We run loan pools for a group of prosthetic clinics, and they need a trial hand that people can take home before their own is fitted. It's a motor-driven myoelectric hand, medium adult size, right side, with a short test socket and its own battery. Dozens of people will wear each one, so expect knocks, caught fingers and leaning on the fist. We need 1,000 a year. It's a premium product: cost matters less than days out of service. A clinic technician should be able to change a finger with hand tools.

The fingers must move separately. I want 30 N in a pinch between thumb and two fingers, 24 N when the thumb holds a key against the side of the index finger, and open to shut in 1.2 s. Wearers have a good second hand. A grip must hold if the power dies, and a finger pushed shut from behind should give. One finger pad takes 32 N, or 44 N sideways, the thumb 40 N, a carried bag 152 N and the knuckles 500 N straight on. Plan for 500 grips in a 12-hour day on one charge, for three years. Keep it under 210 mm from wrist face to middle fingertip, 95 mm across the palm and 1 kg complete. A thin glove goes over it, so it needn't be waterproof.

It has to use the usual 50 mm quick-disconnect wrist with a four-pole contact. Our forearm frame takes a round socket up to 65 mm across and 150 mm long behind the wrist face. Electrodes come on a four-pole M8 plug, chargers on a 5.5 x 2.1 mm plug at 12 V, and they must never be connected to each other. Stay with 7.4 V. We have lathes, mills, printers and an assembly room, plus regular suppliers for sheet metal, forging, castings, plastics, rubber, springs, gears, extrusions, finishing and electronics.

**Design reasoning**

## What a loaded fingertip asks of its drive

The worst finger load is 32 N on the pad of the open middle finger, 34 mm from its middle joint. Its outer segment is coupled to the inner one and turns about 2.3 times as fast as the knuckle, so the load acts on 44 + 2.3 x 34 = 122 mm and gives 3.9 N m. On a 12 mm crank that is 325 N at the screw, and 340 N along the slanting link that pulls the finger. The pinch asks less: 15 N at the index tip acts on about 115 mm, or 1.7 N m, and the crank has then grown to 14 mm, so the drive pulls 123 N.

A drive therefore has to hold far more than it has to pull. That points to a screw that locks itself, which also keeps the grip when the power dies, without a brake.

## Where four motors can lie

A motor inside the finger would be the tidiest, but a 13 x 40 mm gear motor doesn't fit a segment 36 to 44 mm long with a 9 mm channel. The drives go into the palm.

Motor, screw and nut in one line come next. The nut needs 22.5 mm of stroke, and its tail ends 55 mm behind the knuckle when the finger is shut. Bearing and motor bring the drive to about 102 mm. Even in a hand of the full 210 mm, the little finger's drive would end about 10 mm from the wrist face, hard against the heel that takes the wrist screws, with no room for leads. So each motor lies beside its screw, on the palm side, and drives it through two 29-tooth brass gears of module 0.4 on 11.6 mm centres. The price is a palm that is rather full over the index motor.

At the gears the drives are only about 16 mm apart, so a second motor for each middle joint has no room. A steel link couples that joint to the knuckle instead.

## Motor, screw and bearing

The bridge limits the motor to 2.6 A. At 4.4 mN m/A, through 9:1 at 80% and gears and bearing at 95%, the screw gets 78 mN m. A No. 6-32 thread has a lead of 0.794 mm and an efficiency of about 37% at friction 0.12, which gives about 225 N; at friction 0.17 it is 180 N. Both cover 123 N. The motor turns at 16,000 rpm unloaded and at about 14,300 rpm on its running current of 0.3 A, so the nut runs at 21 mm/s and closes the finger in about 1.1 s.

A four-point ball bearing, 3 x 8 x 3 and rated for 500 N, carries the thrust both ways. Pull goes through the guide tube's shoulder into the knuckle bar, push through the gear plate into the chassis. When the finger is open, a step on the nut meets a dog-point screw, so the nut can't run off and the count can be zeroed.

## Fingers that give before they break

The drive pin sits at one end of curved slots in the steel side plates. Push an open finger from behind and the pin runs along the slots: the knuckle folds by about 34° while the nut stands still. A torsion spring at the middle joint opens it again. Beyond that the slot ends take the knock.

For worse abuse, two 0.8 mm coiled pins in a bronze link shear at 600 N together, 1.8 times the rated 340 N. They cost almost nothing to replace. The coupling link then carries up to 1,450 N. It is 2 mm spring steel with its middle stepped 2.4 mm aside, so the finger can still shut past the broken link's tongue. Bending and pull make about 850 MPa there, against a yield of 965 MPa. But 600 N is the pins' minimum by ISO 8750: above about 680 N the link would yield first, so their upper limit has to be set.

Inner segments are glass-filled nylon moulded over two 1.2 mm stainless plates. The plates carry pivots and slots; the nylon gives the shape. Three lengths serve four fingers, since index and little finger share one.

## Changing a finger

Each knuckle block has a T-shaped foot that slides into the chassis from the palm side. An M3 set screw drives a 3 mm ball out of the foot into a dimple, which locks and clamps it. With 44 N sideways on the middle of the pad, 88 mm from the foot, half the foot's 8.6 mm width gives a ball force of 900 N; on the dimple's 3.9 mm² that is 230 MPa. Screws through the knuckle bar would need the back opened. The key reaches this one once the overload link is off.

## A thumb for two grips

Pinch and key grip need the thumb in two places 68° apart. A sixth motor would do it, but it adds mass and wearers have a second hand, so the thumb is swung by hand. Two sprung balls of 30 N hold it: each resists with 45 N at 6.5 mm, together 0.6 N m.

Flexion is powered. The motor lies in the thumb and pushes a nut against a hardened steel horn on a 10 mm crank. At 2 A, 20:1 and an M4 screw it gives about 345 N, or 3.4 N m. The key grip needs 24 N x about 110 mm = 2.6 N m. In the pinch the fingers do the squeezing and the thumb's screw only holds. The rated 40 N puts about 440 N on its 500 N bearing. That margin is thin, and the thumb has no shear pins to save it from a harder knock: it still needs them, or a stronger bearing.

## Chassis, skin and wrist

The chassis is milled from 7075: at 1,000 a year a casting tool saves little, and four angled T-slots need machining anyway. Its spine is a channel with a rib along each edge. Knuckle blocks, at 4,000 a year, are investment cast in A356 and machined only at foot, slot and holes. Covers are moulded PC-ABS under a ribbed EPDM palm; a pleated gaiter closes the thumb's root. The glove keeps dirt out, so there are no seals.

The coupling and its coaxial contact are bought and screwed to a turned 50 mm plate. The socket's lamination ring is bonded into the tube, so the collar screws don't carry the wrist's moment alone.

## Power and leads

The palm is full, so the 68 x 37 x 19 mm pack lies in the socket between foam rings and end pads. It holds 7.4 V x 2.2 Ah = 16 Wh. Electronics take about 7 Wh in 12 hours. A grip and release cost about 36 J, so 500 take 5 Wh.

A double-pole changeover switch puts the pack either on the hand or on the charger, never both. No wires enter the fingers. The thumb's lead is clamped at both ends of a loop along the swing axis, where swinging only twists it.

## Order of building

Drives are built on the bench, set on the chassis and covered by the palm shell. Fingers follow one by one, then thumb, wrist and board. All leads are plugged in while the board lies open. The end cap's loops let it be drawn off to reach the battery plugs.

## Check against the brief

- Length: met, 189 mm. Palm width: met, 85 mm.
- Socket: met, 57.5 mm across the collar and 131 mm long to the switch.
- Mass: met on the budget of 821 g. The parts may come nearer 890 g, still under 1 kg; to be weighed.
- Pinch 30 N: met by calculation, also at friction 0.17 in the finger screws.
- Key grip 24 N: met by calculation at friction 0.12, with 3.4 N m. At friction 0.17 the thumb gives only about 2.8 N m for the 2.6, before the gaiter's pull; that has to be worked out, and the 2 A limit raised if need be.
- Closing in 1.2 s: by calculation about 1.1 s for the fingers at 7.4 V and less for the thumb; to be timed with all five motors running on a nearly empty pack. Below about 6.7 V the same sum exceeds 1.2 s, so the fingers need a gearbox faster than 9:1.
- Grip without power: met, all five screws lock themselves: their lead angles are at most 4.8°, the friction angle 7.9° at 0.12.
- Finger pushed shut: missed. It gives for 34° from open; the slot ends then take a knock. To be pushed right shut before the shear pins release, a finger needs a nut that yields about 18 mm along its screw, or a link between nut and drive pin that shortens by about 10 of its 18 mm. Longer slots alone can't give it to the index and little finger, where the drive pin would run into the folded outer segment. Still to be worked out is a nut or link that yields that far when the finger is pushed, yet takes up the pull of a grip at once; the model has none.
- 32 N and 44 N on a finger, 40 N on the thumb: the drives hold, with 340 N against 600 N at the shear pins and 440 N against 500 N at the thumb's bearing. The dimple's 230 MPa is under half the yield of 7075-T6. The cast foot's 1.8 mm flanges are still to be worked out; the nylon segments are to be tested.
- 152 N carried and 500 N on the knuckles: to be tested. I estimate 240 MPa in the spine at 500 N.
- 12 hours with 500 grips: 12 of 16 Wh by calculation with a new pack, to be tested. Three years of daily charging are about 1,100 cycles, and cells often fall to 80% within 500, so a change of pack must be planned.
- Three years: to be tested. The finger spring is the weak spot, at 810 MPa open and 1,320 MPa shut, with an estimated fatigue margin of only 1.1, so a less stressed spring or a set time to change it has to be worked out, as has the wear of the nuts' threads. The gaiter's web also stretches about 7% with the thumb fully open.
- Finger change with hand tools: possible, time to be tested. Neighbouring nuts block the link pins, so an inner finger may need its neighbour off first.
- Wrist, electrode plug, charger plug, 7.4 V and separation of charger and electrodes: met.
- Cost: not costed.

design.py (build123d, millimetres) builds the pieces and their assembly, and ends with product, the parts list, where each made piece names the folder of its shop programs. Its other words: bodies: what moves as one, the first standing still; joins: how the copies of a body hold; joints: a tree, each at 0 in the pose drawn; stops: copies that meet at the end of a range; loops: pins that close a linkage; couples: gears, screws, belts and cables; followers: pushed along until they touch; springs: their two ends; cables: drawn only; order: each copy with the way it comes from, and how far; show: about six seconds of the product at work; stands: false if it is held, hung or bolted down; mounted: what a wall, door or bench holds; slings: cloth or cord fast to two bodies; yearly: how many are made in a year; spec: the ratings, loads, sizes and flows of such a product; drives: what moves each axis; tools: tool points with their payload. Part 1 of 3:

FILE: design.py
"""Myoelectric prosthetic hand, medium, right, with quick-disconnect wrist and test socket.

Hand frame: X from the wrist plate to the fingertips, Y toward the little finger, Z out of the palm.
Each digit has a frame of its own on its root pivot, with X along it and Y along the pivot.
"""
import functools
import math
from bisect import bisect
from itertools import accumulate

from build123d import *


# ---- Fingers: knuckle centre, fan, roll, proximal size, distal size, flexion as drawn
FINGERS = {
    "index": ((95.5, -28.5, -17), -2, -11, "short", "long", -1),
    "middle": ((97, -7.5, -21), 1, -4, "long", "long", 67),
    "ring": ((95, 14, -21), 5, 2, "medium", "medium", 67),
    "little": ((90, 34, -17.5), 8, 8, "short", "short", 67),
}
PROXIMAL = {"short": 36, "medium": 40, "long": 44}
DISTAL = {"short": 37, "medium": 45, "long": 48}
OPEN, SHUT = -7, 83
REST_BEND = 23  # of the middle joint, with the knuckle straight
ANCHOR = (5.8, -5)  # coupling link's pin in the knuckle block
LINK_PIN = (5.3, 4.2)  # its pin in the distal segment
DRIVE_SLOT = ((13.1, 9.3), (17, 8.9), (20, 6.8))
DRIVE_PIN = DRIVE_SLOT[0]
PIVOT_D, PIN_D, PIVOT_SCREW = 4, 2, 2.5
BUTTON_SCREW_L = 5  # one length for the pivots and the thumb's housing
RUN, CLOSE_RUN, PRESS = 0.06, 0.03, 0.02  # play of sliding fits and of the digits' pivots, and a pressed pin's interference
TONGUE_BORE, TIP_BORE, CORED_BORE = PIVOT_D + 0.07, PIVOT_D + 0.03, PIVOT_D - 0.4  # the nylon pivots are reamed after moulding
PLATE_BORE, SLEEVE_LEAD = PIVOT_D - 0.03, 0.15  # a finger's sleeves are pressed into both side plates
BUSH_D, BUSH_L = 5.5, 3  # wrapped bush to ISO 3547
LINK_PIN_SEAT, LINK_BOSS_D = {-1: PIN_D - PRESS, 1: PIN_D + 0.1}, 5.2  # tight in a segment's body, free in its cover
EAR_R, HEAD_HOLE = 4.1, 5.2
PLATE_IN, PLATE_T = 4.5, 1.2
PLATE_OUT = PLATE_IN + PLATE_T
LINK_T, EYE_R, BEND_RATIO = 2, 2.2, 4  # hard strip is bent round four times its thickness
CRANK_FROM, CRANK_RUN, CRANK_FLAT, CRANK_OFFSET = 10.2, 5.4, 5.9, 2.4
LINK_LIFT = {"short": 0.2, "medium": 0.7, "long": 1.1}  # keeps a link's deep middle off its shell's floor
OVERLOAD_L, OVERLOAD_T, OVERLOAD_HEAD, HEAD_R, HEAD_X, OVERLOAD_FORK, FORK_FLOOR = 18, 2.5, 7, 2, 14.8, 4.8, 14
SHEAR_D, SHEAR_SWELL, SHEAR_L, SHEAR_X, TONGUE_END = 0.8, 0.08, 5, (9.4, 11.4), 1.25
KNUCKLE_W, KNUCKLE_BACK, KNUCKLE_EDGE, KNUCKLE_SLOT, KNUCKLE_SLOT_X = 8.7, -8, 2, 2.3, -2.8
FOOT_NECK, FOOT_GROOVE, FOOT_T, FOOT_Z = 5, 1.8, 1.8, (-2, 6.8)  # a T that is round at its lower end
GUIDE_NECK, GUIDE_W, GUIDE_T = FOOT_NECK + RUN, 9, 2  # the T-slot between its lips and behind them
BALL_D, BALL_Z, BALL_HOLE_L, DIMPLE, FOOT_X, FOOT_THREAD = 3, -1.5, 2.6, 0.5, -6, 8.2
TONGUE, TONGUE_GAP, SKIN_WALL = 4.4, 2.8, 1.4
SPRING_WIRE, SPRING_R, SPRING_COILS, SPRING_PITCH, SPRING_PRELOAD = 0.55, 3.6, 8, 0.57, 165
SPRING_LEGS, SPRING_WAY, ARBOR_D, ARBOR_L = (11, 4), 292, 6, 5
TONGUE_HEEL, SHOULDER_Z = (-3.8, -3.8, 0.8), -3.2  # the middle joint's stop against bending backward
TONGUE_OUTLINE = [(0, 0, 3.9), TONGUE_HEEL, (2, -3, 2), (8, -1, 2), (*LINK_PIN, 3)]
SPRING_ROOM = [(-0.3, 0, 4.3), (5.1, -1.5, 0.6), (7.6, 2.4, 1.4), (10, 9, 1), (0, 9, 1)]  # for spring and link in the distal segment
SHELL_FLOOR, FLOOR_X = -5.4, 13.5
FACET = [(7, 3.7, 1), (21, 5.9, 1), (14, 12, 1)]  # the flat on the palm side of a distal segment's root
NAIL = [(-10.5, -8.4, 3), (-10, -14, 1), (2, -14, 1), (2, -4, 1)]  # the scoop that shapes a nail, from the fingertip
SMALL_SCREW, SMALL_PILOT, SMALL_CLEAR, SMALL_HEAD, SMALL_SEAT = 1.4, 1.1, 1.6, 2.9, 1.5

# ---- Knuckle bar, along a finger's X
SEAT_X, BAND_X, LEDGE_X, BAR_X = -5, -11, -12.5, -18
WALL_Z, NUT_Z, TAB_Z = 7.5, 13, 19.3
TUBE_SCREW_X = -15
LIP_X = SEAT_X - FOOT_GROOVE + RUN
BALL_X = LIP_X - GUIDE_T - DIMPLE + BALL_D / 2

# ---- Finger drive: the motor lies on the palm side of its screw
NUT_D, NUT_NOSE, NUT_FLAT, NUT_THREAD = 7, 2.5, 2.5, 8
NUT_SIZES = {"finger": (29.9, 3, 2.8), "thumb": (17, 4.8, 3.1)}  # from the cross pin to the tail and to the slot's floor, and the slot's width
SCREW_D, SCREW_LEAD = {"finger": 3.5, "thumb": 4}, {"finger": 25.4 / 32, "thumb": 0.7}  # No. 6-32 UNC, for its steep lead, and M4
SCREW_X, SCREW_RELIEF, JOURNAL_D, JOURNAL_RELIEF, JOURNAL_FLAT = (-28.3, -55.8), 2.5, 3, 2.3, 1.2
TUBE_D, SPIGOT_D, LIP_D, TUBE_BORE_X = 10, 9, 6.4, -56
DOG_D, DOG_L, DOG_HOLE = 2, 1.75, 2.1  # the longest dog of ISO 4028 M3 stays 0.2 off the flat; the shortest, 1.5, still stops the nut
BEARING_D, BEARING_W, SHOULDER_D = 8, 3, 4
PLATE_X, GEAR_PLATE_T, GEAR_PLATE_R, TUBE_SEAT = -59, 4, 6.45, 3.2
MODULE, TEETH, BACKLASH, GEAR_W, GEAR_HUB, GEAR_PLAY = 0.4, 29, 0.04, 2.5, 2.4, 0.015
MOTOR_D, MOTOR_L, MOTOR_PILOT, MOTOR_HOLES, MOTOR_HOLE_D, LEAD_X = 13, 40, 5, 9, 1.8, -27
CAP_WALL, CAP_LAP, CAP_ROOM, CAP_FILLET, CAP_SCREW_Y, CAP_SEAT_D = 1.05, 2.5, 6.7, 0.55, 4.9, 3.6
PLATE_FOOT, TOE_X, TOE_HALF, TOE_T = 7.95, -47, 5.5, 2.7
FOOT_SCREW, FOOT_SCREW_X, FOOT_SCREW_Y, FOOT_SCREW_IN = 2.5, -50, 3, 2.9
FOOT_HEAD, FOOT_HOLE, FOOT_SINK = 4.7, 2.6, 5  # for ISO 7046 M2.5
FOOT_SCREW_L = {"index": 8, "middle": 6, "ring": 6, "little": 8}
CENTRES = MODULE * TEETH
GEAR_X = PLATE_X - TUBE_SEAT
GEAR_END = GEAR_X - GEAR_HUB - GEAR_W

# ---- Chassis
WRIST_D, WRIST_T, WRIST_RIM, WRIST_BOSS, WRIST_PCD, CONTACT_D, CONTACT_PITCH = 50, 4, 1.6, 41, 24, 10, 0.75
NOTCH_D, NOTCH_R, NOTCHES = 3.2, 24.8, 4
PILOT_D, PILOT_L, CONTACT_BACK = 14, 2, 7.5
HEEL_X, HEEL_HALF, HEEL_TOP, LUG_Y = 10, 15.5, 16, -0.8
SPINE_Z, SPINE_EDGES = (-19.5, -16), ([(16, -20.5, 6), (30, -27, 10), (45, -31.3, 10), (58, -28, 10)], [(57, 30, 10), (40, 31.9, 10), (29, 27.3, 10), (16, 21, 6)])
SPINE_REBATE, REBATE_Z = (15, 55, 28, 50, 6.5), -18.5  # keeps the spine's edge off the back cover
TROUGH_X, TROUGH_HALF = (16.5, 42), 15.3  # between the spine's two ribs
BOARD_X, BOARD_Y, BOARD_T, BOARD_Z = (24, 64), (-21, 24), 1, -20
BOARD_SCREWS = [(39.5, -18), (36, 21), (60.5, 2)]
BOARD_SOCKETS = {"J1": (24, 7.6, 0), "J2": (56, -21, 90), "J3": (64, -7.2, 180), "J4": (64, 11.2, 180), "J5": (55, 24, 270), "J6": (24, -4.6, 0),
                 "J7": (24, -15.2, 0), "J8": (44, 24, 270), "J9": (46, -21, 90)}  # each one's mouth and the way its plug goes in
BACK_SCREWS, FRONT_SCREW = [(13.2, -7), (13.2, 8)], (67, 2)  # two under the strap, and one from the palm side
PALM_SCREWS = [(7.6, 9.5, HEEL_TOP), (53, 1.4, 10)]
LEAD_HOLE_D, LEAD_HOLES, LEAD_WINDOW = 9, [(71, -12.5), (70.3, 16.5)], (16.5, 23.5, -7, 9, 3.2)  # wide enough for the plugs
VIBRATOR_AT, BOSS_D, BOSS_FLOOR, COVER_THREAD = (54, -23), 6.6, 1.2, 4.6
WRIST_SCREWS = [(WRIST_PCD / 2, 0), (0, WRIST_PCD / 2), (-WRIST_PCD / 2, 0), (0, -WRIST_PCD / 2)]

# ---- Palm: x, y0, y1, z0, z1, fullness of palm and back, parting
PARTING, RUBBER, COVER_WALL = -8, 1.2, 1.4
PALM_ROWS = [(4.1, -24, 24, -24.5, 22, (2.6, 2), PARTING), (9, -28, 28.5, -26, 21.5, (3.4, 2), PARTING),
             (16, -33.2, 33.8, -27.5, 21, (4.6, 2), PARTING), (35, -37.5, 37.8, -30, 20, (4.4, 2.5), PARTING),
             (55, -39, 41, -30.5, 20, (4, 3.1), PARTING), (72, -40, 44, -30, 20, (3.8, 3.7), PARTING)]
PALM_END, PALM_LIP, PALM_SLANT, PALM_CUP, PALM_TILT, THUMB_HOLLOW = 83.5, 5, 0.1, 0.2, 0.02, 0.07
RIB_W, RIB_H, RIB_PITCH, RIB_X, STRAP_X, WINDOW_Z = 3.4, 0.5, 6.4, 74.5, 18, -16
STRAP_RELIEF, RIDGE_R, RIDGE_H, RIDGE_L = 3.3, 7, 0.7, 14  # a ridge runs from each knuckle over the bar's rim and dies out on the back cover
BUTTON_AT, BUTTON_R, BUTTON_Z, BUTTON_DOME, BUTTON_RAYS = (59, 2), (13.5, 8.5), -29.6, 4.8, 8
TAIL_AT, TAIL_HOLE, DRIVER_HOLE = (51, 2), 5.5, 5  # for the button's plug, and for the driver of the front screw

# ---- Thumb
SWING_AT, SWING = (-9.5, 19), 68
THUMB_PIVOT = (19, 9.5)  # along the swing axis and out from it
THUMB_POSE, THUMB_SHUT, THUMB_OPEN = 9, 3, 35
TIP_PIVOT, TIP_BEND, TIP_PIN = (80.5, 14), 40, (6.3, 7.5)
THUMB_ANCHOR, THUMB_AXIS_Z, HORN_LEAN = (-1.5, 5.3), 10, 19
THUMB_HALF, BLADE_HALF, FORK_HALF, HORN_HALF, HUB_HALF = 6.8, 3.2, 3.3, 1.5, 5.5
THUMB_LINK_Y, THUMB_LINK_T, LINK_FLOOR, GROOVE_TOP = 4.6, 2.5, -0.3, 4.8
CARRIER_GROOVES = {-1: (1.55, 0.6), 1: (3.85, 1.2)}  # floor and lower wall: the link's groove, and the one in which the housing's ribs pinch the motor's lead
LEAD_CLIP, CLIP_L, CLIP_GAP, CLIP_T = (31, 5.5, 13.6), 4, 1.8, 1.1  # a fork under the palm shell grips that lead behind its loop
THUMB_MOTOR_X, THUMB_MOTOR_L, NOSE_D, NOSE_L = 24, 45, 8, 3
CARRIER_X, CHIN_X, STOP_SCREW_Z, KEY_HOLE, CARRIER_BORE = 7, 5.4, 5.3, 2.2, PIVOT_D + 0.03
CARRIER_SCREWS, CARRIER_Z, CARRIER_SEATS = [(12.5, -1.6), (21, -1.6)], (-3.9, 15.2), (10.2, 22.6)
HOUSING_ROWS = [(7, -6.7, 17.8, 8.3, 6), (22, -6.7, 18.5, 9.1, 4.9), (38, -3, 20, 11, 2.4), (49, -2, 20.5, 11, 2.3),
                (66, -1.7, 18.6, 9.6, 2.6), (76, 0.6, 18.6, 8.5, 3), (86, 4, 20, 8, 3.6)]
HOUSING_WALL, VENT_DRAFT = SKIN_WALL + 0.1, 3
BELLY_AT, BELLY_SPREAD, BELLY_RELIEF = (36, -2), (16, 9.5), 3.2
VENTS = [(41.5, 13.5, 21), (46.3, 14, 21.3), (50.7, 14.5, 21.2), (54.8, 15, 20.8), (58.6, 15.8, 20.2)]
TIP_ROWS = [(3, -3.5, 11, 7.8), (11, -3.2, 13, 9), (16, -2.2, 12.3, 8.8), (31, -0.8, 9, 7.8, 3)]
TIP_END, THUMB_NAIL = (4.4, "flat"), [(17.3, -4.3, 3), (18, -9, 1), (32, -9, 1), (32, -0.6, 1)]
HOUSING_END, TIP_GAP, TIP_LINK_ROOM = THUMB_MOTOR_X + THUMB_MOTOR_L + 1.5, 1.6, [(*TIP_PIN, 2.6), (6, 12, 3), (-3, 8, 3)]
TIP_SCREWS = [(11, 1), (20.5, 2.6)]
THUMB_PAD_SEAT = [(16, 11.5, 4), (25, 2.2, -2.5), (31.5, -5, 4), (36, 18, 4), (15, 18, 4)]  # the rubber wraps over the end, which the fingers meet
SHAFT_D, DISC_R, DISC_X, LUG_X, HUB_X = 6, 8.8, 4.4, (6.5, 15.5), (15.6, 23.2)
STOP_R, STOP_WAY, SWITCH_WAY, CLAMP_Z, CLAMP_SLIT = 7, -35, 112, -5.8, 0.8
PLUNGER_D, PLUNGER_L, DETENT_R, DETENT_BALL, DETENT_HOLE, DETENT_WAYS = 5, 9, 6.5, 3, 2.5, (160, 160 + SWING)
DISC_HOLES = [*((way, DETENT_HOLE) for way in (DETENT_WAYS[0] - SWING, *DETENT_WAYS)), (SWITCH_WAY - SWING, 3.1)]  # three detents and the magnet's seat
# The gaiter's folds fan out from the web of the thumb: (x, z) at the web, (x, z) at the heel, half width, fullness, taper toward the web
GAITER_ROWS = [((57, 4), (3, 4), 16, 2.5, 0), ((57, 17.5), (1.6, 20), 16, 2.7, 0), ((54, 21.5), (1.6, 29), 15.5, 2.8, 0), ((52, 25.2), (4.2, 37), 14.8, 2.5, 0),
               ((51.6, 26.4), (10.5, 43.8), 13.7, 2.4, 0.05), ((52.3, 27.7), (24, 49.3), 11.9, 2.8, 0.2), ((53.8, 29.1), (38.6, 51.7), 10.3, 2.85, 0.42),
               ((57.1, 31), (50.9, 54.1), 10.3, 2.15, 0.6)]
# Two pleats roll over the palm and unfold as the thumb moves: how far along the rows, how far out, and which way the flank runs
GAITER_PLEATS = [(1.3, 0, 1), (1.4, 4.2, 1), (1.72, 5.2, 0), (2.04, 4.2, -1), (2.1, -3, -1), (2.24, -3, 1), (2.3, 1.5, 1), (2.63, 2.3, 0), (2.96, 1.5, -1), (3, 0, -1)]
GAITER_BANDS = [(3.3, 3.6), (4.1, 4.5), (5.1, 5.5), (6, 6.2), (6.65, 6.9)]
GAITER_WALL, GAITER_FOOT, BAND_H, GAITER_FLARE, GAITER_HEM = 1, 0.9, 0.5, 8.5, 14.5

# ---- Wrist coupling and socket
RATCHET_D, RATCHET_L, CAGE_D, CAGE_L, CAGE_FLOOR, CAGE_BALLS, CAGE_BALL_X = 39, 5.5, 35, 17.5, 3, 18, -11.5
INSERT_THREAD, INSERT_THREAD_X, INSERT_D, INSERT_X, PLUG_T = 40, -10.5, 38.4, -18.5, 3
RING_D, RING_X = 50, (-5.7, -28.5)
COLLAR_D, COLLAR_X, COLLAR_SCREW_X, COLLAR_SCREWS, COLLAR_SCREW_WAY = 57.5, (-9.5, -23), -16.3, 5, -24
RATCHET_TEETH, TOOTH_DEPTH, COLLAR_PINHOLE = 36, 0.4, 1.2
SOCKET_D, SOCKET_SEAM_X, SOCKET_END, SOCKET_BORE = (53, 56.4), -72, -124, 52.7
PACK, PACK_X, FOAM_X, FOAM_T = (68, 37, 19), -102, (-43, -92), 8
COLLAR_HOLE, COLLAR_SINK, END_HOLE, END_PILOT, M3_CLEAR = 4.5, 7.6, 2.4, 1.7, 3.2
CAP_T, CAP_SPIGOT, CAP_BOSS_Y, JACK_Z, JACK_HOLE = 2, 8, 21, 15, 8.2
PAD_T, PAD_ROOM, STOP_RIB_Y, STOP_RIB_HALF, RIB_DRAFT = 6, 5.5, (12, 13.8), 8, 0.6  # a foam pad at each end of the pack
INLINE_X, INLINE_Z, INLINE_HALF = (-96, -80), (13, 19), 5  # the leads' plugs, in the rear foam ring
THROAT, SLACK_Y = 5, 17  # the way into a foam ring's pockets, and half the width of the wrist lead's folds
SOCKET_START, END_SCREW_X = COLLAR_X[0] - 1.6, SOCKET_END + CAP_SPIGOT / 2


# ================================================================ Sculpted bodies
def section(x, y0, y1, z0, z1, n, mid, slope, side, warp=Vector):
    """The outline across X at x: y0 to y1 wide at height mid, z0 to z1 high. n: 2 an ellipse, 3 full, 6 nearly square; (above, below) if they differ. Both halves lean in from mid by slope, the draft."""
    y, half, edges = (y0 + y1) / 2, (y1 - y0) / 2, []
    for high, power in zip((z1 - mid, z0 - mid), n if isinstance(n, tuple) else (n, n)):
        lean = min(slope * abs(high), 0.6 * half)
        turns = [k * math.pi / 400 for k in range(401)]
        rise = [abs(math.sin(t)) ** (2 / power) if 0 < k < 400 else 0 for k, t in enumerate(turns)]
        fine = [Vector(x, y + (half - lean * r) * math.copysign(abs(math.cos(t)) ** (2 / power), math.cos(t)), mid + high * r) for t, r in zip(turns, rise)]
        run = [0, *accumulate((b - a).length for a, b in zip(fine, fine[1:]))]
        spots = [(bisect(run, s := run[-1] * k / 12) - 1, s) for k in range(1, 12)]
        points = [fine[0], *(fine[i] + (fine[i + 1] - fine[i]) * ((s - run[i]) / (run[i + 1] - run[i])) for i, s in spots), fine[-1]]
        ways = [Vector(0, -lean, way * high).normalized() * (run[-1] / 12) for way in (1, -1)]
        ways = [(warp(p + way * 0.001) - warp(p)) * 1000 for p, way in zip((points[0], points[-1]), ways)]
        edges.append(Edge.make_spline([warp(p) for p in points], ways, parameters=list(range(13)), scale=False))
    return Wire([edges[side < 0], Edge.make_line(edges[0] @ 1, edges[0] @ 0)] if side else edges)


def rounded(s, depth, how):
    """Rows that close the end s over depth: a "dome", a barrel about "y" or "z" (which narrows at its tip, for draft), or "flat" with an edge of that radius."""
    x, y0, y1, z0, z1, n, mid = s
    y, out = (y0 + y1) / 2, []
    for f in (0.12, 0.2, 0.3, 0.4, 0.5, 0.6, 0.7, 0.8, 0.87, 0.93, 0.97, 0.99, 1):
        fy, fz = {"dome": (f, f), "y": (1, f), "z": (f, 1 - (1 - f) ** 4 * 1.3), "flat": (1, 1)}[how]
        edge = abs(depth) * (1 - f) * (how == "flat")
        out.append((x + depth * (1 - math.sqrt(1 - f * f)), y + (y0 - y) * fy + edge, y + (y1 - y) * fy - edge, mid + (z0 - mid) * fz + edge, mid + (z1 - mid) * fz - edge, n, mid))
    return out


def even(rows):
    """Rows at even steps, on curves that pass through the given ones and never overshoot them: a loft through uneven sections bulges."""
    flat = [(*r[:5], *(r[5] if isinstance(r[5], tuple) else (r[5], r[5])), r[6]) for r in rows]
    steps = [math.hypot(b[0] - a[0], max(abs(v - u) for u, v in zip(a[1:5], b[1:5]))) for a, b in zip(flat, flat[1:])]
    rates = [[(v - u) / h for u, v in zip(a, b)] for a, b, h in zip(flat, flat[1:], steps)]
    slopes = [rates[0], *([2 * p * q / (p + q) if p * q > 0 else 0 for p, q in zip(a, b)] for a, b in zip(rates, rates[1:])), rates[-1]]
    out, count = [], min(max(round(sum(steps) / 15), 20), 40)
    for i in range(count):
        s, k = i * sum(steps) / (count - 1), 0
        while k < len(steps) - 1 and s > steps[k]:
            s, k = s - steps[k], k + 1
        t, h = s / steps[k], steps[k]
        r = [(1 + 2 * t) * (1 - t) ** 2 * a + t * (1 - t) ** 2 * h * p + t * t * (3 - 2 * t) * b + t * t * (t - 1) * h * q for a, b, p, q in zip(flat[k], flat[k + 1], slopes[k], slopes[k + 1])]
        out.append((*r[:5], (r[5], r[6]), r[7]))
    return out


def laid(rows, wall, start, end, past):
    rows = [(*r[:5], r[5] if len(r) > 5 else 2.5, r[6] if len(r) > 6 else (r[3] + r[4]) / 2) for r in rows]
    if wall:
        slope = lambda k, i: (rows[min(k + 1, len(rows) - 1)][i] - rows[max(k - 1, 0)][i]) / (rows[min(k + 1, len(rows) - 1)][0] - rows[max(k - 1, 0)][0])
        rows = [(r[0], *(r[i] + wall * math.hypot(1, slope(k, i)) * (1 if i % 2 else -1) for i in range(1, 5)), *r[5:]) for k, r in enumerate(rows)]
    for way, how in ((1, start), (-1, end)):
        first, rest = (rows[0], rows[1:]) if way > 0 else (rows[-1], rows[-2::-1])
        first = (first[0] + way * (wall if how else -past * bool(wall)), *first[1:])
        rows = ((rounded(first, way * max(how[0] - wall, 1), how[1]) if how else [first]) + rest)[::way]
    return even(rows)


def body(rows, wall=0.0, start=None, end=None, side=0, past=1.0, draft=1.5, at=Plane.XY, warp=Vector):
    """A smooth solid along X through rows (x, y0, y1, z0, z1, n, mid). start, end: (depth, how) closes that end.
    With wall: the room inside. side: 1 or -1 gives only what lies above or below mid."""
    rows = [(*r[:6], r[6] - side * bool(wall)) for r in laid(rows, wall, start, end, past)]
    near = [(rows[max(k - 1, 0)], rows[min(k + 1, len(rows) - 1)]) for k in range(len(rows))]
    steep = [min(math.hypot(1, max(abs(b[1] - a[1]), abs(b[2] - a[2])) / (b[0] - a[0])), 4) for a, b in near]
    return Solid.make_loft([at * section(*r, math.tan(math.radians(draft)) * s, side, warp) for r, s in zip(rows, steep)])


def cupped(wall, p):
    """Hollows the palm across its width and under the outswung thumb, and slants its end along the row of knuckles."""
    u = (p.Y - 3) / 24
    rise = max((p.Z - PARTING) * (1 + wall / 36) - 2, 0)
    dip = min(max((p.X - WRIST_T) / 55, 0), 1) * (PALM_CUP * math.exp(-2.2 * u * u) + PALM_TILT * u)
    dip += THUMB_HOLLOW * math.exp(-((p.X - 55) / 14) ** 2 - ((p.Y + 28) / 12) ** 2)
    z = p.Z - dip * rise * rise / 24
    return Vector(p.X - (PALM_SLANT * p.Y + 0.02 * (z - PARTING)) * max((p.X - 30) / (PALM_END - 30), 0), p.Y, z)


def waisted(wall, p):
    """Narrows the thumb's housing toward its belly, which passes over the palm in the key grip."""
    relief = BELLY_RELIEF * math.exp(-sum(((v - at) / spread) ** 2 for v, at, spread in zip((p.X, p.Y), BELLY_AT, BELLY_SPREAD)))
    return Vector(p.X, p.Y, p.Z * (1 - relief / (10 - wall)))


@functools.cache
def palm_body(wall=0.0, side=0):
    """The palm's skin, or what lies wall inside it; the back runs on to the knuckle bar."""
    rows = [*PALM_ROWS, (PALM_END + 14 * (side < 0), *PALM_ROWS[-1][1:])]
    return body(rows, wall, end=(PALM_LIP, "flat"), side=side, past=abs(wall) / 8, warp=functools.partial(cupped, wall))


def limb(rows, wall=0.0, side=0, **ends):
    """A digit's body from rows (x, z0, z1, half width, fullness), parted in its middle plane; side 1 is the half on +Y."""
    return body([(x, z0, z1, -w, w, n[0] if n else 2.6, 0) for x, z0, z1, w, *n in rows], wall, side=-side, at=Plane.XZ, **ends)


# ================================================================ Sketches and features
def polar(r, angle):
    return r * math.cos(math.radians(angle)), r * math.sin(math.radians(angle))


def swung(p, angle, about=(0, 0)):
    """The point p of a frame that stands at about, turned by angle."""
    c, s = polar(1, angle)
    return about[0] + c * p[0] - s * p[1], about[1] + s * p[0] + c * p[1]


def heading(a, b):
    return math.degrees(math.atan2(b[1] - a[1], b[0] - a[0]))


def wrapped(circles, grow=0.0):
    """The face inside a band drawn anticlockwise round circles (x, y, r); a negative r is a hollow."""
    circles, runs, edges = [(x, y, r + grow) for x, y, r in circles], [], []
    for a, b in zip(circles, circles[1:] + circles[:1]):
        way = heading(a, b) - 90 + math.degrees(math.asin((a[2] - b[2]) / math.dist(a[:2], b[:2])))
        runs.append((way, swung((a[2], 0), way, a), swung((b[2], 0), way, b)))
    for k, (c, (way, start, end)) in enumerate(zip(circles, runs)):
        before, _, arrival = runs[k - 1]
        turn = (way - before) % 360 if c[2] > 0 else -((before - way) % 360)
        edges += [Edge.make_three_point_arc(arrival, swung((c[2], 0), before + turn / 2, c), start), Edge.make_line(start, end)]
    return Face(Wire(edges))


def outline(corners):
    """The face inside corners (x, y), or (x, y, r) where the corner is rounded."""
    stops, edges = [], []
    for k, (x, y, *r) in enumerate(corners):
        p = Vector(x, y)
        u, v = ((Vector(*corners[i % len(corners)][:2]) - p).normalized() for i in (k - 1, k + 1))
        half = math.radians(u.get_angle(v)) / 2
        reach = r[0] / math.tan(half) if r else 0
        stops.append((p + u * reach, p + v * reach))
        if reach:
            edges.append(Edge.make_three_point_arc(stops[-1][0], p + (u + v).normalized() * (r[0] / math.sin(half) - r[0]), stops[-1][1]))
    face = Face(Wire(edges + [Edge.make_line(stops[k - 1][1], stop[0]) for k, stop in enumerate(stops)]))
    return face if face.normal_at().Z > 0 else -face


def oblong(x0, x1, y0, y1, r=0):
    return outline([(x0, y0, r), (x1, y0, r), (x1, y1, r), (x0, y1, r)])


def disc(x, y, r):
    return Pos(x, y) * Face(Wire.make_circle(r))


def across(face, y0, y1, mode=Mode.ADD):
    """Extrudes a side view (x, z) from y0 to y1."""
    return extrude(Plane.XZ.offset(-y0) * face, abs(y1 - y0), dir=(0, y1 - y0, 0), mode=mode)


def lengthwise(face, x0, x1, mode=Mode.ADD):
    """Extrudes an end view (y, z) from x0 to x1."""
    return extrude(Plane.YZ.offset(x0) * face, abs(x1 - x0), dir=(x1 - x0, 0, 0), mode=mode)


def upright(face, z0, z1, mode=Mode.ADD):
    """Extrudes a plan (x, y) from z0 to z1."""
    return extrude(Plane.XY.offset(z0) * face, abs(z1 - z0), dir=(0, 0, z1 - z0), mode=mode)


def drafted(circles, y0, y1, draft=1.5):
    """A side view round circles that widens by its draft from y0 to y1."""
    grow = abs(y1 - y0) * math.tan(math.radians(draft))
    return Solid.make_loft([(Plane.XZ.offset(-y) * wrapped(circles, g)).outer_wire() for y, g in ((y0, 0), (y1, grow))], ruled=True)


def rod(at, way, d, length, d_end=None):
    place = Plane(origin=at, z_dir=way)
    return Solid.make_cylinder(d / 2, length, place) if d_end is None else Solid.make_cone(d / 2, d_end / 2, length, place)


def hole(at, way, d, depth, d_end=None, point=False):
    """A hole from at along way; point ends it in the cone of a twist drill."""
    add(rod(at, way, d, depth, d_end), mode=Mode.SUBTRACT)
    if point:
        add(rod(Vector(at) + Vector(way).normalized() * depth, way, d, 0.3 * d, 0), mode=Mode.SUBTRACT)


def tapped(at, way, d, pitch, depth):
    """A blind thread, drilled three pitches deeper."""
    hole(at, way, d - pitch, depth + 3 * pitch, point=True)
    hole(at, way, d, depth)


def cross_hole(p, d):
    hole((p[0], -20, p[1]), (0, 1, 0), d, 40)


def turned(corners, mode=Mode.ADD):
    """Revolves corners (x, diameter) about X."""
    return revolve(outline([(x, d / 2, *r) for x, d, *r in corners]), Axis.X, mode=mode)


def main_solid(part):
    return max(part.solids(), key=lambda s: s.volume)


# ================================================================ Linkages
def crank_angle(centre, pin, anchor, length, way):
    """The angle of a segment on centre whose pin lies length away from anchor."""
    r, d = math.hypot(*pin), math.dist(centre, anchor)
    return (heading(centre, anchor) + way * math.degrees(math.acos((r * r + d * d - length * length) / (2 * r * d))) - heading((0, 0), pin) + 90) % 360 - 90


def link_length(size):
    return math.dist(ANCHOR, swung(LINK_PIN, REST_BEND, (PROXIMAL[size], 0)))


def finger_pose(size, flexion):
    """Middle joint, angle of the distal segment, drive pin and the nut's cross pin."""
    joint, pin = polar(PROXIMAL[size], flexion), swung(DRIVE_PIN, flexion)
    nut = (pin[0] - math.sqrt(OVERLOAD_L ** 2 - (pin[1] - NUT_Z) ** 2), NUT_Z)
    return joint, crank_angle(joint, LINK_PIN, ANCHOR, link_length(size), -1), pin, nut


def side_place(p=(0, 0), angle=0, y=0):
    """A frame at p of the side view, turned from X toward Z."""
    return Pos(p[0], y, p[1]) * Rot(0, -angle, 0)


ROOTS = {name: Pos(at) * Rot(0, 0, fan) * Rot(roll, 0, 0) for name, (at, fan, roll, *_) in FINGERS.items()}
SWING_FRAME = Pos(0, *SWING_AT)
THUMB_FRAME = SWING_FRAME * side_place(THUMB_PIVOT, THUMB_POSE)
TIP_FRAME = THUMB_FRAME * side_place(TIP_PIVOT, -TIP_BEND) * Rot(180, 0, 0)
THUMB_LINK_ENDS = swung(THUMB_ANCHOR, -THUMB_POSE), swung((TIP_PIN[0], -TIP_PIN[1]), -TIP_BEND, TIP_PIVOT)
THUMB_LINK_SKEW = heading((THUMB_LINK_ENDS[0][0], -THUMB_LINK_Y), (THUMB_LINK_ENDS[1][0], 0))
THUMB_LINK_PLACE = Pos(THUMB_LINK_ENDS[1][0], 0, 0) * Rot(0, 0, THUMB_LINK_SKEW) * Pos(-THUMB_LINK_ENDS[1][0], THUMB_LINK_T / 2, 0) * Rot(90, 0, 0)
THUMB_NUT_PIN = (-THUMB_AXIS_Z * math.tan(math.radians(HORN_LEAN - THUMB_POSE)), THUMB_AXIS_Z)
DETENTS = [SWING_FRAME * Pos(LUG_X[0] - 0.05 + math.sqrt(DETENT_BALL ** 2 - DETENT_HOLE ** 2) / 2, *polar(DETENT_R, 90 + way)) for way in DETENT_WAYS]
DRIVES = {name: Pos((ROOTS[name] * Pos(0, 0, NUT_Z)).position) * Rot(0, 0, fan) for name, (_, fan, *_) in FINGERS.items()}
RIB_Z = [DRIVES[name].position.Z - PLATE_FOOT for name in ("index", "little")]  # the outer drives stand on the spine's ribs
HAND = Pos(0, 0, 0.8 - BUTTON_Z) * Rot(0, 0, 180)


def spot(frame, x=0, y=0, z=0):
    return (frame * Pos(x, y, z)).position


def way_of(frame, x=0, y=0, z=0):
    return spot(frame, x, y, z) - spot(frame)


def round_shaft(r, way):
    """(y, z) at r from the swing axis; way counts from the thumb toward its outward swing."""
    return polar(r, 90 + way)


# ================================================================ Fingers
def foot_outline(width, top=FOOT_Z[1]):
    """The end view of a finger's foot, or of its guide."""
    with BuildSketch(mode=Mode.PRIVATE) as foot:
        add([disc(0, FOOT_Z[0], width / 2), oblong(-width / 2, width / 2, FOOT_Z[0], top)])
    return foot.face()


def knuckle_casting():
    with BuildPart() as block:
        across(wrapped([(-9, KNUCKLE_BACK + 2, 3), (5.2, KNUCKLE_BACK + 3.9, 3.9), (3.4, -0.6, 4.6), (-9, 4.6, 3)]), -KNUCKLE_W / 2, KNUCKLE_W / 2)
        fillet(block.faces().filter_by(Axis.Y).edges(), KNUCKLE_EDGE)
        split(bisect_by=Plane.YZ.offset(SEAT_X - FOOT_GROOVE / 2))
        lengthwise(foot_outline(KNUCKLE_W - 0.1), SEAT_X - FOOT_GROOVE / 2, SEAT_X - FOOT_GROOVE - FOOT_T)
    return block.part


def make_knuckle_block():
    """Its foot slides into a T-slot of the knuckle bar. A set screw drives a ball out of it into a dimple, which clamps the foot's flat faces on the lips and keeps it in.
    The foot can only yaw by pressing on that ball: 44 N sideways on a pad put 900 N and 230 MPa on the dimple."""
    with BuildPart() as block:
        add(knuckle_casting())
        lengthwise(oblong(-10, 10, -10, 10) - foot_outline(FOOT_NECK, 10), SEAT_X, SEAT_X - FOOT_GROOVE, Mode.SUBTRACT)
        across(oblong(KNUCKLE_SLOT_X, 10, -10, 10), -KNUCKLE_SLOT / 2, KNUCKLE_SLOT / 2, Mode.SUBTRACT)
        cross_hole((0, 0), BUSH_D)
        cross_hole(ANCHOR, PIN_D)
        tapped((FOOT_X, 0, FOOT_Z[1] + 0.5), (0, 0, -1), 3, 0.5, FOOT_THREAD + 0.5)
        hole((SEAT_X - FOOT_GROOVE - FOOT_T, 0, BALL_Z), (1, 0, 0), BALL_D + 0.1, BALL_HOLE_L, point=True)
    return block.part


def proximal_outline(length):
    """The side view that shell and side plate share, with the lobe for the drive pin."""
    return wrapped([(length, 0, EAR_R), (length - 1.5, 14.2, -10), (15.5, 1, 11.6), (*DRIVE_PIN, 3.5), (6.8, 6.8, -2.6), (0, 0, EAR_R), (11, -3, 5), (length - 9, -3, 4.4)])


def drive_slot(width):
    with BuildSketch() as slot:
        SlotArc(Edge.make_three_point_arc(*DRIVE_SLOT), width)
    return slot.face()


def plate_outline(length):
    """With two holes that key the shell's plastic."""
    return (proximal_outline(length) - oblong(1, length - 1, -20, -1.7, 3) - disc(11, 2.5, 1.5) - disc(length - 12, 2, 1.5)).face()


def make_side_plate(size):
    length = PROXIMAL[size]
    with BuildPart() as plate:
        upright(plate_outline(length), 0, PLATE_T)
        upright(drive_slot(PIN_D + 0.12), 0, PLATE_T, Mode.SUBTRACT)
        with Locations((0, 0), (length, 0)):
            Hole(PLATE_BORE / 2)
    return plate.part


def shell_channel(size):
    """The room between a proximal shell's walls: open right through at both joints, floored at the back and open to the palm between them."""
    length, heel = PROXIMAL[size], swung(TONGUE_HEEL, finger_pose(size, OPEN)[1] - OPEN - 1)[0]
    with BuildPart() as channel:
        lengthwise(outline([(-PLATE_IN, 30), (-PLATE_IN, -2), (-4, SHELL_FLOOR, 1.4), (4, SHELL_FLOOR, 1.4), (PLATE_IN, -2), (PLATE_IN, 30)]), -8, length + 8)
        upright(oblong(-12, FLOOR_X, -PLATE_IN, PLATE_IN, 2.5), -12, 30)
        upright(oblong(length - 7.4, length + 12, -PLATE_IN, PLATE_IN, 1), -12, 30)
        for side in (-1, 1):  # shoulders that the tongues' heels meet one degree past the open pose
            across(oblong(length - 9, length + heel - TONGUE_HEEL[2], -12, SHOULDER_Z), side * (TONGUE_GAP + 0.1), side * PLATE_IN, Mode.SUBTRACT)
    return channel.part


def make_proximal_shell(size):
    length = PROXIMAL[size]
    rows = [(x, -w, w, z, 22, (6, 3), 0) for x, w, z in ((-6, 7.8, -7.4), (5, 7.9, -7.2), (length / 2, 7.2, -6.9), (length - 11, 7.1, -6.7), (length - 3, 7.6, -6.8), (length + 6, 7.6, -6.8))]
    with BuildPart() as shell:
        add(body(rows, draft=0.5))
        across(proximal_outline(length), -10, 10, Mode.INTERSECT)
        add(shell_channel(size), mode=Mode.SUBTRACT)
        for side in (-1, 1):
            across(plate_outline(length), side * PLATE_IN, side * PLATE_OUT, Mode.SUBTRACT)
        across(drive_slot(PIN_D + 0.6), -10, 10, Mode.SUBTRACT)
        for x in (0, length):
            cross_hole((x, 0), HEAD_HOLE)
    return shell.part


def link_profile(size):
    """The coupling link's side view: deep where it is cranked, hollowed under the overload link's head when the finger folds, and hooked over the spring at the middle joint."""
    length, lift = link_length(size), LINK_LIFT[size]
    return wrapped([(0, 0, EYE_R), (8.5, lift - 12.2, -10), (17, lift + 6.55, 10), (length - 14, lift + 2.3, 6), (length - 5.6, -3.75 - lift / 4, -4.2), (length, 0, EYE_R),
                    (length - 3.4, 0.9, 4.4), (length - 10.4, lift + 8, -5), (17, lift - 6.2, 10), (4, 12.1, -10)])


# The corners of its middle plane: it steps aside to pass the overload link.
CRANK_LINE = list(zip(accumulate((CRANK_FROM, CRANK_RUN, CRANK_FLAT, CRANK_RUN)), (0, CRANK_OFFSET, CRANK_OFFSET, 0)))


def crank_bends():
    """Each bend's corner, the way that leads into it, and how far it turns."""
    line = [(0, 0), *CRANK_LINE, (100, 0)]
    return [(b, heading(a, b), heading(b, c) - heading(a, b)) for a, b, c in zip(line, line[1:], line[2:])]


def make_coupling_link(size):
    """When the overload link's pins shear it carries 1000 N and 590 MPa at 67 degrees, and 1450 N and 850 MPa fully shut; it yields at 965 MPa."""
    def flank(s):
        bends = [(*swung((0, s * LINK_T / 2 / math.cos(math.radians(turn / 2))), way + turn / 2, at), LINK_T * (BEND_RATIO + (s * turn < 0))) for at, way, turn in crank_bends()]
        return [(-10, s * LINK_T / 2), *bends, (100, s * LINK_T / 2)]

    with BuildPart() as link:
        upright(link_profile(size), -8, 8)
        across(outline(flank(-1) + flank(1)[::-1]), -12, 12, Mode.INTERSECT)
        with Locations((0, 0), (link_length(size), 0)):
            Hole((PIN_D + CLOSE_RUN) / 2)
    return link.part


def overload_blank():
    with BuildPart() as link:
        across(wrapped([(SHEAR_X[0], 0, 1.4), (OVERLOAD_L, 0, HEAD_R - 0.1)]), -OVERLOAD_FORK / 2, OVERLOAD_FORK / 2)
        fillet(link.faces().filter_by(Axis.Y).edges(), 0.8)
        across(wrapped([*((HEAD_X + 0.3, s * (HEAD_R - 0.3), 0.3) for s in (1, -1)), (OVERLOAD_L, 0, HEAD_R)]), -OVERLOAD_HEAD / 2, OVERLOAD_HEAD / 2)
    return link.part


def make_overload_link():
    """Its fork holds the link's tongue straight by two pins that shear at 600 N together, pulled or pushed, and so free the finger from its drive.
    A finger's rated 32 N pulls 340 N at most, and the screw's bearing takes 850 N."""
    with BuildPart() as link:
        add(overload_blank())
        across(oblong(0, FORK_FLOOR, -5, 5), -OVERLOAD_T / 2 - 0.05, OVERLOAD_T / 2 + 0.05, Mode.SUBTRACT)
        for x in SHEAR_X:
            cross_hole((x, 0), SHEAR_D)
        cross_hole((OVERLOAD_L, 0), PIN_D)
    return link.part


def tongue_profile():
    """Its round end stays more than a pin's thickness off the fork's floor, and slips out of the fork once the pins have sheared."""
    return wrapped([(0, 0, EYE_R), (3.8, -4.4, -3), (SHEAR_X[1], 0, TONGUE_END), (3.8, 4.4, -3)])


def make_link_tongue():
    with BuildPart() as tongue:
        upright(tongue_profile(), 0, OVERLOAD_T)
        Hole((PIN_D + CLOSE_RUN) / 2)
        with Locations(*((x, 0) for x in SHEAR_X)):
            Hole(SHEAR_D / 2)
    return tongue.part


def make_pivot_sleeve(half=PLATE_OUT, d=PIVOT_D):
    with BuildPart() as sleeve:
        turned([(-half, PIVOT_SCREW), (-half, d - SLEEVE_LEAD), (SLEEVE_LEAD - half, d), (half - SLEEVE_LEAD, d), (half, d - SLEEVE_LEAD), (half, PIVOT_SCREW)])
    return sleeve.part


def tip_rows(tip):
    return [(tip - 21, -9.1, 1.8, 6), (tip - 13, -6.9, 3, 5.9), (tip, -4.5, 4, 5.3)]


def distal_rows(size):
    tip = DISTAL[size]
    return [(-3, -5.6, 4.6, 6.1), (6, -7.5, 5.2, 6.3), (tip - 25, -9, 3.4, 6.2), *tip_rows(tip)]


def distal_screws(size):
    tip = DISTAL[size]
    return [(8, -4), (tip - 17, -4.9), (tip - 6, -2.2)]


def pad_seat(tip):
    return [(tip - 17.5, 1.6, 4), (tip + 4, 6.2, 4), (tip - 16, 12, 4)]


def screw_boss(p, side, inside):
    add(rod((p[0], 0, p[1]), (0, side, 0), 4.2, 12, 4.7) & inside)


def screw_seat(p, side):
    """The screws go in from the half on +Y and cut their thread in the other."""
    if side > 0:
        hole((p[0], -1, p[1]), (0, 1, 0), SMALL_CLEAR, 4)
        hole((p[0], SMALL_SEAT, p[1]), (0, 1, 0), SMALL_HEAD, 12, SMALL_HEAD + 0.3)
    else:
        hole((p[0], 0, p[1]), (0, -1, 0), SMALL_PILOT, 4.1)


def make_distal_half(size, side, bore=TONGUE_BORE):
    rows, tip, end = distal_rows(size), DISTAL[size], (5, "dome")
    with BuildPart() as room:
        add(limb(rows, SKIN_WALL, side, end=end))
        add(drafted([(10, -12, 1), (tip - 20, -12, 1), (tip - 11.5, -3.3, 0.65), (tip - 17.5, 1.6, -5.4), (tip - 24, 0.8, 0.5), (11.6, 0.8, 0.5), (10, -3, 1)], -2 * side, 8 * side, -1), mode=Mode.INTERSECT)
    with BuildPart() as half:
        add(limb(rows, side=side, end=end))
        add(drafted([(0, 0, EAR_R + 0.35), (13, 7, 1), (8, 14, 1), (-9, 8, 1), (-9, -3.6, 1)], -side, 8 * side), mode=Mode.SUBTRACT)  # room for the proximal segment
        add(drafted(FACET, -side, 8 * side), mode=Mode.SUBTRACT)
        across(wrapped(TONGUE_OUTLINE), side * TONGUE_GAP, side * TONGUE)
        across(wrapped(SPRING_ROOM), -side, side * TONGUE_GAP, Mode.SUBTRACT)
        add(rod((LINK_PIN[0], side * (LINK_T / 2 + 0.2), LINK_PIN[1]), (0, side, 0), LINK_BOSS_D, TONGUE_GAP - LINK_T / 2))
        add(room.part, mode=Mode.SUBTRACT)
        inside = limb(rows, SKIN_WALL / 2, side, end=end)
        for p in distal_screws(size):
            screw_boss(p, side, inside)
            screw_seat(p, side)
        add(drafted(pad_seat(tip), -side, 8 * side, 0.7), mode=Mode.SUBTRACT)
        add(drafted([(tip + x, z, r) for x, z, r in NAIL], -side, 8 * side), mode=Mode.SUBTRACT)
        cross_hole((0, 0), bore)
        hole((LINK_PIN[0], 0, LINK_PIN[1]), (0, side, 0), LINK_PIN_SEAT[side], TONGUE)
    return half.part


def make_finger_pad():
    """Its origin is the fingertip."""
    rows = [(x, z0, z1 + 0.4, w + 0.1) for x, z0, z1, w in [(-25, -10, 1.4, 6), *tip_rows(0.2)]]
    with BuildPart() as pad:
        add(limb(rows, end=(5, "dome")))
        across(wrapped(pad_seat(0)), -8, 8, Mode.INTERSECT)
    return pad.part


def spring_legs(bend):
    """Where each leg leaves the coil, as an angle in the proximal segment's frame: one bears on the shell's back, one in the distal segment."""
    first = 180 + math.degrees(math.asin((-SHELL_FLOOR - SPRING_WIRE / 2) / math.hypot(SPRING_LEGS[0], SPRING_R)) + math.atan2(SPRING_LEGS[0], SPRING_R))
    return first, SPRING_WAY + bend


def spring_tips(bend):
    first, last = spring_legs(bend)
    half = SPRING_PITCH * (SPRING_COILS + (last - first) / 360) / 2
    return (*swung((SPRING_R, -SPRING_LEGS[0]), first), -half), (*swung((SPRING_R, SPRING_LEGS[1]), last), half)

def make_return_spring(bend):
    """Opens the finger and keeps the drive pin at the end of its slots: 12.5 N mm and 810 MPa open, which lifts twice the finger's weight, and 20 N mm and 1320 MPa shut."""
    first, last = spring_legs(bend)
    half = spring_tips(bend)[1][2]
    with BuildPart() as spring:
        Cylinder(SPRING_R + SPRING_WIRE / 2 + 0.02, 2 * half + SPRING_WIRE + 0.04)
        Hole(SPRING_R - SPRING_WIRE / 2 - 0.02)
        add(rod((*polar(SPRING_R, first), -half), (*polar(1, first - 90), 0), SPRING_WIRE, SPRING_LEGS[0]))
        add(rod((*polar(SPRING_R, last), half), (*polar(1, last + 90), 0), SPRING_WIRE, SPRING_LEGS[1]))
    return spring.part


# ================================================================ Finger drives
def nut_step():
    """Where the flat on a finger's nut ends. This step meets the dog of the tube's set screw when the finger is open."""
    return TUBE_SCREW_X - DOG_D / 2 - finger_pose("short", OPEN)[3][0]


def make_spindle_nut(kind):
    tail, slot, width = NUT_SIZES[kind]
    d = NUT_D - RUN
    with BuildPart() as nut:
        turned([(-tail, 0), (-tail, d - 0.6), (0.3 - tail, d), (NUT_NOSE - 0.4, d), (NUT_NOSE, d - 0.8), (NUT_NOSE, 0)])
        hole((NUT_NOSE, 0, 0), (-1, 0, 0), SCREW_D[kind] + 0.2, NUT_NOSE + tail - NUT_THREAD, point=True)
        hole((-tail, 0, 0), (1, 0, 0), SCREW_D[kind], NUT_THREAD)
        across(oblong(-slot, 5, -5, 5), -width / 2, width / 2, Mode.SUBTRACT)
        cross_hole((0, 0), PIN_D - PRESS)
        if kind == "finger":
            across(oblong(nut_step(), 5, -5, -NUT_FLAT), -5, 5, Mode.SUBTRACT)
    return nut.part


def make_lead_screw():
    (tip, root), d = SCREW_X, SCREW_D["finger"]
    seat, end = GEAR_X + BEARING_W, GEAR_END - 2.4
    with BuildPart() as screw:
        turned([(tip, 0), (tip, d - 0.5), (tip - 0.4, d), (root, d), (root, SCREW_RELIEF), (root - 1.5, SCREW_RELIEF), (root - 1.5, SHOULDER_D), (seat, SHOULDER_D), (seat, JOURNAL_D),
                (GEAR_END + 1.1, JOURNAL_D), (GEAR_END + 1.1, JOURNAL_RELIEF), (GEAR_END + 0.2, JOURNAL_RELIEF), (GEAR_END + 0.2, JOURNAL_D), (end + 0.35, JOURNAL_D),
                (end, JOURNAL_RELIEF), (end, 0)])
        across(oblong(end, GEAR_X + 0.1, JOURNAL_FLAT, 3), -3, 3, Mode.SUBTRACT)
    return screw.part


def make_guide_tube():
    """Its lip leads the screw's pull to the knuckle bar; the gear plate behind it shuts it and its bearing in."""
    front, rear = SPIGOT_D - CLOSE_RUN, TUBE_D - CLOSE_RUN
    with BuildPart() as tube:
        turned([(LEDGE_X - 0.3, NUT_D), (LEDGE_X, NUT_D + 0.6), (LEDGE_X, front - 0.6), (LEDGE_X - 0.3, front), (BAR_X, front), (BAR_X, rear), (GEAR_X + 0.4, rear),
                (GEAR_X, rear - 0.6), (GEAR_X, BEARING_D + 0.4), (GEAR_X + 0.3, BEARING_D), (GEAR_X + BEARING_W, BEARING_D), (GEAR_X + BEARING_W, LIP_D), (TUBE_BORE_X - 0.72, LIP_D),
                (TUBE_BORE_X - 0.6, NUT_D - 0.2), (TUBE_BORE_X, NUT_D - 0.2), (TUBE_BORE_X, NUT_D)])
        hole((TUBE_SCREW_X, 0, 0), (0, 0, -1), DOG_HOLE, TUBE_D / 2)  # for the set screw's dog point
    return tube.part


def gear_outline(r):
    return wrapped([(0, 0, r), (0, CENTRES, r)])


def plate_foot(side):
    return FOOT_SCREW_X, side * FOOT_SCREW_Y, -PLATE_FOOT


def make_gear_plate():
    """Its foot runs forward under the tube. Two countersunk screws, one each side of the thrust, seat in cones of the chassis and take the screw's push:
    at the overload link's 600 N each carries 90 MPa of shear and 185 N of pull."""
    with BuildPart() as plate:
        lengthwise(gear_outline(GEAR_PLATE_R) + oblong(-GEAR_PLATE_R, GEAR_PLATE_R, -PLATE_FOOT, 0), PLATE_X, PLATE_X - GEAR_PLATE_T)
        lengthwise(oblong(-TOE_HALF, TOE_HALF, -PLATE_FOOT, TOE_T - PLATE_FOOT), PLATE_X, TOE_X)
        hole((PLATE_X, 0, 0), (-1, 0, 0), TUBE_D, TUBE_SEAT)
        for y, z, d in ((0, 0, LIP_D), (0, CENTRES, MOTOR_PILOT), (-MOTOR_HOLES / 2, CENTRES, MOTOR_HOLE_D), (MOTOR_HOLES / 2, CENTRES, MOTOR_HOLE_D), (CAP_SCREW_Y, CENTRES / 2, 1.6)):
            hole((PLATE_X, y, z), (-1, 0, 0), d, GEAR_PLATE_T)
        for side in (-1, 1):
            hole(plate_foot(side), (0, 0, 1), FOOT_SCREW, TOE_T)
    return plate.part


def involute_wheel():
    pitch = CENTRES / 2
    base, tip, root = pitch * math.cos(math.radians(20)), pitch + 1.1 * MODULE, pitch - 1.25 * MODULE

    def flank(r):
        roll = [math.tan(a) - a for a in (math.radians(20), math.acos(min(base / r, 1)))]
        return math.degrees((math.pi * MODULE / 2 - BACKLASH) / CENTRES + roll[0] - roll[1])

    edges = []
    for k in range(TEETH):
        way = 90 + 360 * k / TEETH
        for s in (-1, 1):
            points = [polar(r, way + s * flank(r)) for r in (root, base, pitch, tip)]
            edges += [Edge.make_line(*points[:2]), Edge.make_three_point_arc(*points[1:])]
        edges += [Edge.make_line(polar(tip, way - flank(tip)), polar(tip, way + flank(tip))), Edge.make_line(polar(root, way + flank(root)), polar(root, way + 360 / TEETH - flank(root)))]
    return Face(Wire(edges))


def keyed_bore(play=0.0):
    return (disc(0, 0, JOURNAL_D / 2 + play) & oblong(-3, 3, -3, JOURNAL_FLAT + play)).face()


def gear_blank():
    hub, rim = SHOULDER_D + 0.4, CENTRES + 2 * MODULE
    with BuildPart() as blank:
        turned([(0, 0), (0, hub), (-GEAR_HUB, hub), (-GEAR_HUB, rim), (-GEAR_HUB - GEAR_W, rim), (-GEAR_HUB - GEAR_W, 0)])
    return blank.part


def make_spur_gear():
    with BuildPart() as gear:
        add(gear_blank())
        lengthwise(involute_wheel(), 1, -GEAR_HUB - GEAR_W - 1, Mode.INTERSECT)
        lengthwise(keyed_bore(GEAR_PLAY), 0, -GEAR_HUB - GEAR_W, Mode.SUBTRACT)
    return gear.part


def cap_notch():
    """Room in the gear cap's rim for the plate's foot."""
    return oblong(-9, 9, -9, 0.2)


def make_gear_cap():
    """Its origin is on the gear plate's rear face; a ring inside keeps the motor's gear on its flat."""
    ring = CAP_ROOM - (PLATE_X - GEAR_PLATE_T - GEAR_END) - 0.25
    with BuildPart() as cap:
        extrude(Plane.YZ.offset(CAP_LAP) * gear_outline(GEAR_PLATE_R + 0.05 + CAP_WALL), -(CAP_LAP + CAP_ROOM + CAP_WALL), taper=0.6)
        extrude(Plane.YZ.offset(CAP_LAP) * gear_outline(GEAR_PLATE_R + 0.05), -(CAP_LAP + CAP_ROOM), taper=0.6, mode=Mode.SUBTRACT)
        for x, r in ((-CAP_ROOM, CAP_FILLET), (-CAP_ROOM - CAP_WALL, CAP_FILLET + CAP_WALL)):
            fillet(cap.edges().filter_by_position(Axis.X, x - 0.1, x + 0.1), r)
        add(rod((-CAP_ROOM - CAP_WALL, CAP_SCREW_Y, CENTRES / 2), (1, 0, 0), CAP_SEAT_D, CAP_WALL / 2))  # a flat seat for the screw's head
        lengthwise(cap_notch(), 0, CAP_LAP, Mode.SUBTRACT)
        lengthwise(disc(0, CENTRES, 2.7) - disc(0, CENTRES, 1.7), -CAP_ROOM, ring - CAP_ROOM)
        # a rib and the screw's boss, which is open toward the gears, stop on the plate
        add(rod((0, 0.15 - GEAR_PLATE_R, CENTRES / 2), (-1, 0, 0), 1.2, CAP_ROOM + 0.2, 1.4))
        boss = Pos(CAP_SCREW_Y, CENTRES / 2) * oblong(0, GEAR_PLATE_R + CAP_WALL / 2 - CAP_SCREW_Y, -1.7, 1.7, 0.5)
        extrude(Plane.YZ * boss, -CAP_ROOM - 0.2, taper=0.6)
        hole((0, CAP_SCREW_Y, CENTRES / 2), (-1, 0, 0), MOTOR_HOLE_D + 0.1, CAP_ROOM + CAP_WALL, MOTOR_HOLE_D - 0.05)
    return cap.part


# ================================================================ Thumb
def vents(side):
    return [drafted([(x, z0 + r, r - 0.1), (x + 0.4, z1 - r, r - 0.1)], 2 * side, 14 * side, VENT_DRAFT) for x, z0, z1 in VENTS for r in [min((z1 - z0) / 5, 1.5)]]


def tip_fork(side):
    return outline([(HOUSING_END - 2, -side), (HOUSING_END - 1, side * PLATE_IN, 3), (95, side * PLATE_IN), (95, -side)])


def housing_body(wall, side):
    return limb(HOUSING_ROWS, wall, side, warp=functools.partial(waisted, wall))


def make_thumb_housing(side):
    """Two ribs in each half clasp the carrier above and below and take the grip's moment; the screws only hold the halves on."""
    wall, nose = HOUSING_WALL, HOUSING_END
    with BuildPart() as room:
        add(housing_body(wall, side))
        add(drafted([(5, -10, 1), (nose + 2, -10, 1), (nose + 2, 30, 1), (5, 30, 1)], -2 * side, 14 * side, -1), mode=Mode.INTERSECT)
    with BuildPart() as half:
        add(housing_body(0, side))
        add(drafted([(9.5, -9, 1), (63, -5, 2), (*TIP_PIVOT, 4), (72, 24, 2), (9.5, 28, 1)], -side, 14 * side, -1), mode=Mode.INTERSECT)
        add(room.part, mode=Mode.SUBTRACT)
        upright(tip_fork(side), -5, 30, Mode.SUBTRACT)
        inside = housing_body(wall / 2, side)
        for x in CARRIER_SEATS:
            add(drafted([(x, -9, 0.9), (x, 22, 0.9)], 0, 12 * side, 0.7) & inside)
        lengthwise(oblong(-PLATE_OUT, PLATE_OUT, *CARRIER_Z), CARRIER_X, THUMB_MOTOR_X + 0.3, Mode.SUBTRACT)
        flank = [spot(THUMB_LINK_PLACE, x, 0, THUMB_LINK_T + 0.4) for x in (THUMB_MOTOR_X + 1, nose + 2)]
        upright(outline([*((p.X, p.Y) for p in flank), *((p.X, TIP_GAP) for p in flank[::-1])]), LINK_FLOOR, GROOVE_TOP, Mode.SUBTRACT)  # room for the link
        for x, z in CARRIER_SCREWS:
            add(rod((x, side * PLATE_OUT, z), (0, side, 0), 6.8, 8, 7.2) & inside)
            hole((x, 0, z), (0, side, 0), 2.7, 14)
            hole((x, side * (PLATE_OUT + BOSS_FLOOR), z), (0, side, 0), 5, 8, 5.3)
        add(vents(side), mode=Mode.SUBTRACT)
        cross_hole(TIP_PIVOT, PIVOT_D)
        hole((TIP_PIVOT[0], side * THUMB_HALF, TIP_PIVOT[1]), (0, side, 0), HEAD_HOLE, 5, HEAD_HOLE + 0.2)
    return half.part
